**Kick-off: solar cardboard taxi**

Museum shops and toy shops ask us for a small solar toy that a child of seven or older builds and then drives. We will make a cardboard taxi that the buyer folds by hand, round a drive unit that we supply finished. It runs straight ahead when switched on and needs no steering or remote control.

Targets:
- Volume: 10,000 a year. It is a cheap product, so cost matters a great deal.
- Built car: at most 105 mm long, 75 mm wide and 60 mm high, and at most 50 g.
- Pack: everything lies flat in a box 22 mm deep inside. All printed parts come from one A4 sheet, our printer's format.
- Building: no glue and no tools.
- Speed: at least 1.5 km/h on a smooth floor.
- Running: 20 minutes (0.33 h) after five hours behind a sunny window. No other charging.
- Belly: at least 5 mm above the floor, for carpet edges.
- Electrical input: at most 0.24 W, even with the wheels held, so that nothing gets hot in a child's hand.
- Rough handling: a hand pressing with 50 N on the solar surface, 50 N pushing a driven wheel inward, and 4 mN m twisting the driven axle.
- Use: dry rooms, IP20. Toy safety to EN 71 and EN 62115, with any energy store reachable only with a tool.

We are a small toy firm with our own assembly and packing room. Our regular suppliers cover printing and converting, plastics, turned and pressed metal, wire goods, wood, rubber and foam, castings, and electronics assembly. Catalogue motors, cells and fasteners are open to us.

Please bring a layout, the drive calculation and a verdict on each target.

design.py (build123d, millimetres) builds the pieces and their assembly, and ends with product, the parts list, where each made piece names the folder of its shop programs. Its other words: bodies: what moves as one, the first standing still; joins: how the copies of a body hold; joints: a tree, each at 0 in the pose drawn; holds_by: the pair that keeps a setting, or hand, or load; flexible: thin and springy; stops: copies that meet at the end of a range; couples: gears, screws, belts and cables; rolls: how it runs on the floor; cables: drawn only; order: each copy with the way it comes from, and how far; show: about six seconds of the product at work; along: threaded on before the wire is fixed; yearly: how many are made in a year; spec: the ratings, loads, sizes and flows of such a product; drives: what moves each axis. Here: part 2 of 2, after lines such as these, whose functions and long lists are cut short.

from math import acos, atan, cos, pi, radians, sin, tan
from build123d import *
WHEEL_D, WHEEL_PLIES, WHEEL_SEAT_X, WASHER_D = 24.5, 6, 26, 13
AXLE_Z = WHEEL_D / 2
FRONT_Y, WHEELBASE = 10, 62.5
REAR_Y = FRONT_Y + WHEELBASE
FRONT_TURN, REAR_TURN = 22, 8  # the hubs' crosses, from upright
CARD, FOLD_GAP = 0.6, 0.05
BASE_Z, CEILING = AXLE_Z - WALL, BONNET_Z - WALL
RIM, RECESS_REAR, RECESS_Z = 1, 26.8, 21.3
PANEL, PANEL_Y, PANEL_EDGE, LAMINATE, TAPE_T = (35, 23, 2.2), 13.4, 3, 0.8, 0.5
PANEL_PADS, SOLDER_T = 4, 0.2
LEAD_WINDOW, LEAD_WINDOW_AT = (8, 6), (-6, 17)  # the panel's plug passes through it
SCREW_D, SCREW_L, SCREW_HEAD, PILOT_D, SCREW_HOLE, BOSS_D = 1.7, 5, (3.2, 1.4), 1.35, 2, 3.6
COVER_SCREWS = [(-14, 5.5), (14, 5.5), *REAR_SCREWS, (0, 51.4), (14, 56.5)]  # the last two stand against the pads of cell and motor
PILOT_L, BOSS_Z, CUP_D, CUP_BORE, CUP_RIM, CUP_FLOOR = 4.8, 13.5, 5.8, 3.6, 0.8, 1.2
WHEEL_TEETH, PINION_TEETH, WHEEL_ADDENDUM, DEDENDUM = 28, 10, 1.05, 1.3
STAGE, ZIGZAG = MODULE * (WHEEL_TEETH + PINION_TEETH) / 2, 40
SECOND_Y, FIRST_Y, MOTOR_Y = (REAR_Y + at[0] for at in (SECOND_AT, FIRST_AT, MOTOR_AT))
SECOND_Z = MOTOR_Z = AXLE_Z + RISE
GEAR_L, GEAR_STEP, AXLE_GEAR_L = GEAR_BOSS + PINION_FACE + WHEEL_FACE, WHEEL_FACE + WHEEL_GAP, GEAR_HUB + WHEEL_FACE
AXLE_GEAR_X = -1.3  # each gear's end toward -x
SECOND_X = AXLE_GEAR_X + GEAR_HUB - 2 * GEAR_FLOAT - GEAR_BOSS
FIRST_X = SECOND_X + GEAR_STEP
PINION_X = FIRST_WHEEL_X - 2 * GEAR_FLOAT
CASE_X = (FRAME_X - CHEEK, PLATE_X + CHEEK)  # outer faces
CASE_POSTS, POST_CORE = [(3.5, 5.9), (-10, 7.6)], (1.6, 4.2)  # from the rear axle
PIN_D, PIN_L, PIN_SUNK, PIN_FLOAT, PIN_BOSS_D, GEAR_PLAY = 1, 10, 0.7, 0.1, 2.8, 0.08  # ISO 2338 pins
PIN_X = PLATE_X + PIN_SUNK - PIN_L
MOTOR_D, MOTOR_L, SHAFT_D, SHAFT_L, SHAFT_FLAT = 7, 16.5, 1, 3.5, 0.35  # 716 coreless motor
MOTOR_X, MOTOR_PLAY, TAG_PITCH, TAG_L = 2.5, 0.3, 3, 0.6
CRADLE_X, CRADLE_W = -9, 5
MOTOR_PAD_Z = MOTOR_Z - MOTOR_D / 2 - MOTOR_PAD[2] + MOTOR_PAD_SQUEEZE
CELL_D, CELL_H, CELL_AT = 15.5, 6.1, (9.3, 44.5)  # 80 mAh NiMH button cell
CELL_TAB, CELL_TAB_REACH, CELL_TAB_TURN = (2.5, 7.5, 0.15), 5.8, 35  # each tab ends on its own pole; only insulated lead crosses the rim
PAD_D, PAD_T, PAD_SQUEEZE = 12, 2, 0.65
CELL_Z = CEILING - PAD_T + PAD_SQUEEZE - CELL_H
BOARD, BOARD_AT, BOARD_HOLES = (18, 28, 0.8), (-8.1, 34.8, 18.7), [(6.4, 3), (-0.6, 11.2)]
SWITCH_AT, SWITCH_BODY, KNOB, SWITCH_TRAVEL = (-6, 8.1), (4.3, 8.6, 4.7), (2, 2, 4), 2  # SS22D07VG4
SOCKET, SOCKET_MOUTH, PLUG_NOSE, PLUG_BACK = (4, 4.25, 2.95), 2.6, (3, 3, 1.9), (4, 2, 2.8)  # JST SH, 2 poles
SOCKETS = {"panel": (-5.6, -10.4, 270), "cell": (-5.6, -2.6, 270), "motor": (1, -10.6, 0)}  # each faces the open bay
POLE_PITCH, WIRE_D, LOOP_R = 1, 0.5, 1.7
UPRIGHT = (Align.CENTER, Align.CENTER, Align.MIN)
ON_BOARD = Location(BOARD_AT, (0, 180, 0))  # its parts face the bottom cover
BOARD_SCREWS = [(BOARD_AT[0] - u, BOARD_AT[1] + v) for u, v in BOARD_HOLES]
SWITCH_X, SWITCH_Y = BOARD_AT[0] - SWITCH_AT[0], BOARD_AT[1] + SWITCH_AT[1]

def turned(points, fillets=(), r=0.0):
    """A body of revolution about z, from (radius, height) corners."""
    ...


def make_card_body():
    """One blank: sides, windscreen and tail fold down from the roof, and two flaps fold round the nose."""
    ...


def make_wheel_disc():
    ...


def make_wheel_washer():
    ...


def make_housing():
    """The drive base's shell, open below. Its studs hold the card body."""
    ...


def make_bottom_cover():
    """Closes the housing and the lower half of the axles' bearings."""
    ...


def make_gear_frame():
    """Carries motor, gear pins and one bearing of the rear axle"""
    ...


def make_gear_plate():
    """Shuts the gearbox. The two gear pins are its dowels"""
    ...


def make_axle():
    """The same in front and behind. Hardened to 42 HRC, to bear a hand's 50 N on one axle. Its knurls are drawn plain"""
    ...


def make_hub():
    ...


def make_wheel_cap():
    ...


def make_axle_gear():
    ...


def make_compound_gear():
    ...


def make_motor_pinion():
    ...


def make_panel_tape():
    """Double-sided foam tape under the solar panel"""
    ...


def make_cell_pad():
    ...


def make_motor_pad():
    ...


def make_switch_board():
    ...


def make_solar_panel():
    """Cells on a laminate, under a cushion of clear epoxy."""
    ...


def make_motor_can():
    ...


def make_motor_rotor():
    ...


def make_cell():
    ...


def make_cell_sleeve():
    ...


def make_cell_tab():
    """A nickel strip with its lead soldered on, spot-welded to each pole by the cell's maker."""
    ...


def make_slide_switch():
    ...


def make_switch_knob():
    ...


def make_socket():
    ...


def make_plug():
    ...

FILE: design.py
def make_gear_pin():
    with BuildPart() as pin:
        Cylinder(PIN_D / 2, PIN_L, align=UPRIGHT)
        chamfer(pin.edges().filter_by(GeomType.CIRCLE), 0.1)
    return pin.part


def make_screw():
    r, (head_d, head_h) = SCREW_D / 2, SCREW_HEAD
    with BuildPart() as screw:
        turned([(0, -SCREW_L), (0.15, -SCREW_L), (r, 0.8 * SCREW_D - SCREW_L), (r, 0), (head_d / 2, 0), (head_d / 2, 0.8), (1.1, head_h), (0, head_h)])
        with Locations((0, 0, head_h)):
            Box(1.7, 0.4, 1.4, mode=Mode.SUBTRACT)
            Box(0.4, 1.7, 1.4, mode=Mode.SUBTRACT)
    return screw.part


# ---------------------------------------------------------------- placing

def across(x, y, z, turn=0.0, side=1):
    """Lays a piece's z axis across the car, toward that side, turned about +x."""
    return Location((x, y, z)) * Rotation(turn, 0, 0) * Plane((0, 0, 0), x_dir=(0, 1, 0), z_dir=(side, 0, 0)).location


def meshing(turn, count, toward, other):
    """The turn of a gear with `other` teeth that lies in the direction `toward` of one with `count` teeth."""
    return toward + 180 + 180 / other + (toward - turn) * count / other


SECOND_TURN = meshing(REAR_TURN, WHEEL_TEETH, 180 - ZIGZAG, PINION_TEETH)
FIRST_TURN = meshing(SECOND_TURN, WHEEL_TEETH, 180 + ZIGZAG, PINION_TEETH)
MOTOR_TURN = meshing(FIRST_TURN, WHEEL_TEETH, 180 - ZIGZAG, PINION_TEETH)
WHEEL_SEATS = [across(side * WHEEL_SEAT_X, y, AXLE_Z, turn, side) for y, turn in ((FRONT_Y, FRONT_TURN), (REAR_Y, REAR_TURN)) for side in (1, -1)]
SOCKET_PLACES = {name: ON_BOARD * Location((u, v, BOARD[2]), (0, 0, turn)) for name, (u, v, turn) in SOCKETS.items()}
TAB_PLACES = [Location((*CELL_AT, z), (0, 0, CELL_TAB_TURN)) for z in (CELL_Z + CELL_H + CELL_TAB[2] / 2, CELL_Z - CELL_TAB[2] / 2)]
SWITCH_PLACE = ON_BOARD * Location((*SWITCH_AT, BOARD[2]))
ON_REAR_AXLE = across(0, REAR_Y, AXLE_Z)
SCREW_PLACES = [*(Location((x, y, z), (180, 0, 0)) for places, z in ((COVER_SCREWS, BOSS_Z - CUP_FLOOR), (BOARD_SCREWS, BOARD_AT[2] - BOARD[2])) for x, y in places),
                *(ON_REAR_AXLE * Location((*at, CASE_X[1])) for at in CASE_POSTS)]

if __name__ == "__main__":
    axle, hub, washer, disc, cap = make_axle(), make_hub(), make_wheel_washer(), make_wheel_disc(), make_wheel_cap()
    compound_gear, pin, screw = make_compound_gear(), make_gear_pin(), make_screw()
    socket, plug, cell_tab = make_socket(), make_plug(), make_cell_tab()
    assembly = Compound(children=[
        Location() * make_housing(),  # Housing-1
        Location() * make_bottom_cover(),  # Bottom cover-1
        Location() * make_card_body(),  # Card body-1
        Location((0, PANEL_Y, RECESS_Z)) * make_panel_tape(),  # Panel tape-1
        Location((0, PANEL_Y, RECESS_Z + TAPE_T)) * make_solar_panel(),  # Solar panel-1
        Location((*CELL_AT, CEILING - PAD_T)) * make_cell_pad(),  # Cell pad-1
        Location((CRADLE_X, MOTOR_Y, MOTOR_PAD_Z)) * make_motor_pad(),  # Motor pad-1
        Location((*CELL_AT, CELL_Z)) * make_cell(),  # Cell-1
        Location((*CELL_AT, CELL_Z)) * make_cell_sleeve(),  # Cell sleeve-1
        *[place * cell_tab for place in TAB_PLACES],  # Cell tab
        ON_BOARD * make_switch_board(),  # Switch board-1
        SWITCH_PLACE * make_slide_switch(),  # Slide switch-1
        SWITCH_PLACE * Location((0, SWITCH_TRAVEL / 2, SWITCH_BODY[2])) * make_switch_knob(),  # Switch knob-1
        *[place * socket for place in SOCKET_PLACES.values()],  # Socket
        *[place * plug for place in SOCKET_PLACES.values()],  # Plug
        *[place * screw for place in SCREW_PLACES],  # Screw
        ON_REAR_AXLE * make_gear_frame(),  # Gear frame-1
        ON_REAR_AXLE * make_gear_plate(),  # Gear plate-1
        across(MOTOR_X, MOTOR_Y, MOTOR_Z) * make_motor_can(),  # Motor can-1
        across(MOTOR_X, MOTOR_Y, MOTOR_Z, MOTOR_TURN) * make_motor_rotor(),  # Motor rotor-1
        across(PINION_X, MOTOR_Y, MOTOR_Z, MOTOR_TURN) * make_motor_pinion(),  # Motor pinion-1
        across(PIN_X, FIRST_Y, AXLE_Z) * pin,  # Gear pin-1
        across(PIN_X, SECOND_Y, SECOND_Z) * pin,  # Gear pin-2
        across(FIRST_X, FIRST_Y, AXLE_Z, FIRST_TURN) * compound_gear,  # Compound gear-1
        across(SECOND_X, SECOND_Y, SECOND_Z, SECOND_TURN) * compound_gear,  # Compound gear-2
        across(AXLE_GEAR_X, REAR_Y, AXLE_Z, REAR_TURN) * make_axle_gear(),  # Axle gear-1
        *[across(0, y, AXLE_Z) * axle for y in (FRONT_Y, REAR_Y)],  # Axle
        *[seat * Location((0, 0, -CARD)) * hub for seat in WHEEL_SEATS],  # Hub
        *[seat * Location((0, 0, -CARD)) * washer for seat in WHEEL_SEATS],  # Wheel washer
        *[seat * Location((0, 0, ply * CARD)) * disc for seat in WHEEL_SEATS for ply in range(WHEEL_PLIES)],  # Wheel disc
        *[seat * Location((0, 0, WHEEL_PLIES * CARD)) * cap for seat in WHEEL_SEATS],  # Wheel cap
    ])


# ---------------------------------------------------------------- the product

UP, DOWN, LEFT, RIGHT, AHEAD, ASTERN = [0, 0, 1], [0, 0, -1], [1, 0, 0], [-1, 0, 0], [0, -1, 0], [0, 1, 0]
GREY, WHITE = "#6e6156 plastic", "white plastic"
MOTOR = "coreless DC motor 716, 7 x 16.5, 3.6 V 30000 rpm 5.5 ohm, 12 mA free running at 1.2 V, clockwise, D-cut shaft"
CELL = "NiMH button cell 1.2 V 80 mAh, 15.5 x 6.1, in a shrink sleeve"
SWITCH = "slide switch DPDT SS22D07VG4, 0.3 A 30 V"


def discs(*wheels):
    return [f"Wheel disc-{(wheel - 1) * WHEEL_PLIES + ply + 1}" for wheel in wheels for ply in range(WHEEL_PLIES)]


def hinge(name, x, y, z):
    return {"name": name, "type": "hinge", "on": "base", "moves": name, "at": [x, y, z], "axis": LEFT}


def pole(plug, number, out=0.0):
    """Where a lead enters pole 1 (plus) or 2 (minus) of a plug."""
    at = SOCKET_PLACES[plug] * Location(((number - 1.5) * POLE_PITCH, -SOCKET_MOUTH - PLUG_BACK[1] - out, SOCKET[2] / 2))
    return at.position


def lead(number, *way):
    return {"d": WIRE_D, "finish": "red plastic" if number == 1 else "black plastic", "through": [["base", list(at), heading] for at, heading in way]}


def leads(number):
    """The plus (1) or minus (2) lead of panel, cell and motor. Each is long enough to lift its plug clear of the housing's rim."""
    side = 1 if number == 1 else -1
    pad = Vector(LEAD_WINDOW_AT[0] + side * PANEL_PADS / 2, LEAD_WINDOW_AT[1] - side * POLE_PITCH / 2, RECESS_Z + TAPE_T - SOLDER_T)
    panel_turn, cell_turn, motor_turn = pole("panel", number, 7), pole("cell", number, 8), pole("motor", number, 3)
    panel_r = (panel_turn.Y - pad.Y) / 2
    tab_end = (TAB_PLACES[number - 1] * Location((0, 0.5 - CELL_TAB_REACH, side * WIRE_D / 2))).position
    tab_way = Vector(sin(radians(CELL_TAB_TURN)), -cos(radians(CELL_TAB_TURN)), 0)
    tag = Vector(MOTOR_X - MOTOR_L - TAG_L, MOTOR_Y, MOTOR_Z + side * TAG_PITCH / 2)
    low = motor_turn - Vector(0, 0, 2 * LOOP_R)
    return [
        lead(number, (pad, DOWN), ((pad.X + 3, pad.Y, BOARD_AT[2]), LEFT), ((panel_turn.X, pad.Y, BOARD_AT[2]), LEFT),
             ((panel_turn.X + panel_r, pad.Y + panel_r, panel_turn.Z + 1), ASTERN), (panel_turn, RIGHT), (pole("panel", number), RIGHT)),
        lead(number, (tab_end, list(tab_way)), (tab_end + tab_way * 3, list(tab_way)), (cell_turn + Vector(4.5 - side / 2, 0, 1 + side), AHEAD),
             (cell_turn + Vector(1.5, -3, 0), RIGHT), (pole("cell", number, 2), RIGHT), (pole("cell", number), RIGHT)),
        lead(number, (tag, AHEAD), (tag - Vector(0, MOTOR_D / 2 + 1, 0), AHEAD), ((low.X, SWITCH_Y, low.Z), AHEAD), (low, AHEAD),
             (motor_turn + Vector(0, -LOOP_R, -LOOP_R), UP), (motor_turn, ASTERN), (pole("motor", number), ASTERN)),
    ]


product = {
    "name": "Solar card taxi",
    "yearly": 10000,
    "pieces": {
        "Card body": {"folder": "card_body", "material": "card", "finish": "#c39a68 card", "flexible": True},
        "Wheel disc": {"folder": "wheel_disc", "material": "card", "finish": "#c39a68 card"},
        "Wheel washer": {"folder": "wheel_washer", "material": "card", "finish": "#c39a68 card"},
        "Housing": {"folder": "housing", "material": "ABS", "finish": GREY},
        "Bottom cover": {"folder": "bottom_cover", "material": "ABS", "finish": GREY},
        "Hub": {"folder": "hub", "material": "ABS", "finish": GREY},
        "Wheel cap": {"folder": "wheel_cap", "material": "PP", "finish": "black plastic"},
        "Axle": {"folder": "axle", "material": "bolt steel 23MnB4", "finish": "nickel"},
        "Gear frame": {"folder": "gear_frame", "material": "acetal (POM)", "finish": WHITE},
        "Gear plate": {"folder": "gear_plate", "material": "acetal (POM)", "finish": WHITE},
        "Axle gear": {"folder": "axle_gear", "material": "acetal (POM)", "finish": WHITE},
        "Compound gear": {"folder": "compound_gear", "material": "PA6", "finish": WHITE},
        "Motor pinion": {"folder": "motor_pinion", "material": "acetal (POM)", "finish": WHITE},
        "Panel tape": {"folder": "panel_tape", "material": "foam", "finish": "black rubber"},
        "Cell pad": {"folder": "cell_pad", "material": "foam", "finish": "black rubber"},
        "Motor pad": {"folder": "motor_pad", "material": "foam", "finish": "black rubber"},
        "Switch board": {"folder": "switch_board", "material": "FR4", "finish": "green plastic"},
        "Solar panel": {"bought": "solar panel 35 x 23, polycrystalline under epoxy, 3.6 V 25 mA", "material": "epoxy", "finish": "#0c0e14 plastic", "grams": 3.2},
        "Cell": {"bought": CELL, "material": "steel", "finish": "nickel", "grams": 4},
        "Cell sleeve": {"bought": CELL, "material": "PVC", "finish": "green plastic", "grams": 0.05},
        "Cell tab": {"bought": "nickel solder tab 2.5 x 7.5 x 0.15", "material": "nickel-plated steel", "finish": "nickel", "grams": 0.03},
        "Motor can": {"bought": MOTOR, "material": "steel", "finish": "nickel", "grams": 2.8},
        "Motor rotor": {"bought": MOTOR, "material": "steel", "finish": "steel", "grams": 0.1},
        "Slide switch": {"bought": SWITCH, "material": "steel", "finish": "nickel", "grams": 0.5},
        "Switch knob": {"bought": SWITCH, "material": "PA6", "finish": "black plastic", "grams": 0.05},
        "Socket": {"bought": "JST SH socket SM02B-SRSS-TB, 1 A", "material": "PA6", "finish": WHITE, "grams": 0.06},
        "Plug": {"bought": "JST SH plug SHR-02V-S-B, 1 A", "material": "PA6", "finish": WHITE, "grams": 0.04},
        "Gear pin": {"bought": f"ISO2338 {PIN_D}x{PIN_L}"},
        "Screw": {"bought": f"TAPPING {SCREW_D}x{SCREW_L}"},
    },
    "bodies": {
        "base": ["Housing-1"],
        "rear axle": ["Axle-2", "Axle gear-1", "Hub-3", "Hub-4", "Wheel washer-3", "Wheel washer-4", "Wheel cap-3", "Wheel cap-4", *discs(3, 4)],
        "front axle": ["Axle-1", "Hub-1", "Hub-2", "Wheel washer-1", "Wheel washer-2", "Wheel cap-1", "Wheel cap-2", *discs(1, 2)],
        "second gear": ["Compound gear-2"],
        "first gear": ["Compound gear-1"],
        "rotor": ["Motor rotor-1", "Motor pinion-1"],
        "knob": ["Switch knob-1"],
    },
    "joins": [
        ["Card body-1", "Housing-1", "snap"],  # its holes click behind the barbs of nine studs
        # Tape and pads are self-adhesive.
        ["Panel tape-1", "Housing-1", "glue"], ["Solar panel-1", "Panel tape-1", "glue"], ["Cell pad-1", "Housing-1", "glue"],
        ["Motor pad-1", "Bottom cover-1", "glue"],
        ["Motor can-1", "Gear frame-1", "press"], ["Motor pinion-1", "Motor rotor-1", "press"],
        ["Axle gear-1", "Axle-2", "press"],
        *[[f"Gear pin-{n}", side, "press"] for n in (1, 2) for side in ("Gear frame-1", "Gear plate-1")],
        *[[f"Hub-{n}", f"Axle-{(n + 1) // 2}", "press"] for n in (1, 2, 3, 4)],
        *[[f"Wheel cap-{n}", f"Hub-{n}", "press"] for n in (1, 2, 3, 4)],
        ["Cell tab-1", "Cell-1", "weld"], ["Cell tab-2", "Cell-1", "weld"],  # by the cell's maker
        ["Slide switch-1", "Switch board-1", "solder"],
        *[[f"Socket-{n}", "Switch board-1", "solder"] for n in (1, 2, 3)],
        *[[f"Plug-{n}", f"Socket-{n}", "press"] for n in (1, 2, 3)],  # held by their contacts' friction, and pulled by hand
    ],
    "joints": [
        hinge("rear axle", 0, REAR_Y, AXLE_Z),
        hinge("front axle", 0, FRONT_Y, AXLE_Z),
        hinge("second gear", SECOND_X + GEAR_L / 2, SECOND_Y, SECOND_Z),
        hinge("first gear", FIRST_X + GEAR_L / 2, FIRST_Y, AXLE_Z),
        hinge("rotor", MOTOR_X, MOTOR_Y, MOTOR_Z),
        {"name": "switch", "type": "slide", "on": "base", "moves": "knob", "at": [SWITCH_X, SWITCH_Y, AXLE_Z], "axis": AHEAD, "range": [0, SWITCH_TRAVEL],
         "holds_by": ["Switch knob-1", "Slide switch-1"]},
    ],
    "stops": [{"joint": "switch", "at": at, "between": ["Switch knob-1", "Slide switch-1"]} for at in (0, SWITCH_TRAVEL)],
    "couples": [
        {"follows": "second gear", "drive": "rear axle", "ratio": -WHEEL_TEETH / PINION_TEETH, "between": ["Compound gear-2", "Axle gear-1"]},
        {"follows": "first gear", "drive": "second gear", "ratio": -WHEEL_TEETH / PINION_TEETH, "between": ["Compound gear-1", "Compound gear-2"]},
        {"follows": "rotor", "drive": "first gear", "ratio": -WHEEL_TEETH / PINION_TEETH, "between": ["Motor pinion-1", "Compound gear-1"]},
    ],
    # The cell's 1.25 V drive the motor (1.12 mN m an ampere) through 9.4 ohms in all, and the gears pass 73%: 18 mN m an ampere at the axle.
    # Rated is 95 mA, and stall 133 mA; the wheels slip at about 1 mN m.
    "drives": [{"joint": "rear axle", "by": ["Motor can-1", "Motor rotor-1"], "rated": 0.0015, "peak": 0.0022, "speed": 2400, "brake": False}],
    "rolls": {"along": AHEAD, "wheels": [["front axle", *discs(1, 2)], ["rear axle", *discs(3, 4)]], "driven_by": "rear axle"},
    # Charging rail: solar panel, 3.6 V 25 mA, by its lead pair to J1 and through the Schottky diode D1 and R1 (330 ohms): 7.3 mA, which a full cell bears.
    # Supply rail: NiMH cell, 1.2 V 80 mAh, by its lead pair to J2 and through the 375 mA fuse F1; 23 mA running, 133 mA at stall.
    # Motor: the slide switch SW1, which is also the stop, joins both rails through R2 (2.2 ohms, 0.5 W) to J3 and its lead pair; D2 and C1 lie across it.
    # Leads are 32 AWG, good for 0.5 A; plugs bear 1 A and the switch 0.3 A. There is no brake, encoder, sensor or fan.
    "cables": [*leads(1), *leads(2)],
    "order": [
        {"put": ["Housing-1"]},
        {"put": ["Panel tape-1"], "from": UP, "travel": 10},
        {"put": ["Solar panel-1"], "from": UP, "travel": 10},
        {"group": "board", "steps": [
            {"put": ["Switch board-1"]},
            {"put": ["Socket-1", "Socket-2", "Socket-3"], "from": DOWN, "travel": 10},
            {"put": ["Slide switch-1", "Switch knob-1"], "from": DOWN, "travel": 10}]},
        {"put": ["@board"], "from": DOWN, "travel": 20},
        {"put": ["Screw-7", "Screw-8"], "from": DOWN, "travel": 20},
        {"put": ["Cell pad-1"], "from": DOWN, "travel": 20},
        # The cell is bought in its sleeve, with its tabs welded on; here they are put on as a group
        {"group": "cell", "steps": [{"put": ["Cell-1", "Cell sleeve-1"]}, {"put": ["Cell tab-1"], "from": UP, "travel": 3}, {"put": ["Cell tab-2"], "from": DOWN, "travel": 3}]},
        {"put": ["@cell"], "from": DOWN, "travel": 20},
        {"group": "motor", "steps": [{"put": ["Motor can-1", "Motor rotor-1"]}, {"put": ["Motor pinion-1"], "from": LEFT, "travel": 6}]},
        {"group": "rear axle", "steps": [{"put": ["Axle-2"]}, {"put": ["Axle gear-1"], "from": LEFT, "travel": 32}]},
        # The gearbox is stacked on its frame, and can be greased and run before it goes in.
        {"group": "gearbox", "steps": [
            {"put": ["Gear frame-1"]},
            {"put": ["@motor"], "from": RIGHT, "travel": 12},
            {"put": ["Gear pin-1", "Gear pin-2"], "from": LEFT, "travel": 10},
            {"put": ["@rear axle"], "from": LEFT, "travel": 36},
            {"put": ["Compound gear-2"], "from": LEFT, "travel": 10},
            {"put": ["Compound gear-1"], "from": LEFT, "travel": 10},
            {"put": ["Gear plate-1"], "from": LEFT, "travel": 28},
            {"put": ["Screw-9", "Screw-10"], "from": LEFT, "travel": 8},
            {"put": ["Hub-3"], "from": LEFT, "travel": 8}, {"put": ["Hub-4"], "from": RIGHT, "travel": 8}]},
        {"put": ["@gearbox"], "from": DOWN, "travel": 20},
        {"group": "front axle", "steps": [{"put": ["Axle-1"]}, {"put": ["Hub-1"], "from": LEFT, "travel": 8}, {"put": ["Hub-2"], "from": RIGHT, "travel": 8}]},
        {"put": ["@front axle"], "from": DOWN, "travel": 20},
        {"put": ["Plug-1", "Plug-2"], "path": [[4, 0, 0], [0, 0, -10]]},
        {"put": ["Plug-3"], "path": [[0, -4, 0], [0, 0, -10]]},
        {"group": "cover", "steps": [{"put": ["Bottom cover-1"]}, {"put": ["Motor pad-1"], "from": UP, "travel": 5}]},
        {"put": ["@cover"], "from": DOWN, "travel": 15},
        {"put": [f"Screw-{n}" for n in range(1, len(COVER_SCREWS) + 1)], "from": DOWN, "travel": 15},
        # The buyer folds the flat card round the base: windscreen and sides go on, the body is lifted into the side barbs,
        # and tail and nose flaps are sprung over theirs; here it comes down folded
        {"put": ["Card body-1"], "from": UP, "travel": 25},
        {"put": ["Wheel washer-1", "Wheel washer-3"], "from": LEFT, "travel": 10},
        {"put": ["Wheel washer-2", "Wheel washer-4"], "from": RIGHT, "travel": 10},
        *[{"put": [discs(wheel)[ply] for wheel in wheels], "from": side, "travel": 10} for wheels, side in (((1, 3), LEFT), ((2, 4), RIGHT)) for ply in range(WHEEL_PLIES)],
        {"put": ["Wheel cap-1", "Wheel cap-3"], "from": LEFT, "travel": 8},
        {"put": ["Wheel cap-2", "Wheel cap-4"], "from": RIGHT, "travel": 8},
    ],
    "show": [
        {"move": {"switch": SWITCH_TRAVEL}, "seconds": 0.7},
        {"move": {"rear axle": 720}, "seconds": 4.6, "steady": True},
        {"move": {"switch": 0}, "seconds": 0.7},
    ],
    "spec": {"size": [94, None, 53], "grams": 43, "volts": 1.2, "watts": 0.24, "run_hours": 0.33, "ip": 20,
             "loads": [{"joint": "rear axle", "newton_metres": 0.004}, {"on": "Solar panel-1", "newtons": 50, "way": DOWN},
                       {"on": "Hub-3", "newtons": 50, "way": RIGHT}, {"on": "Hub-4", "newtons": 50, "way": LEFT}]},
}
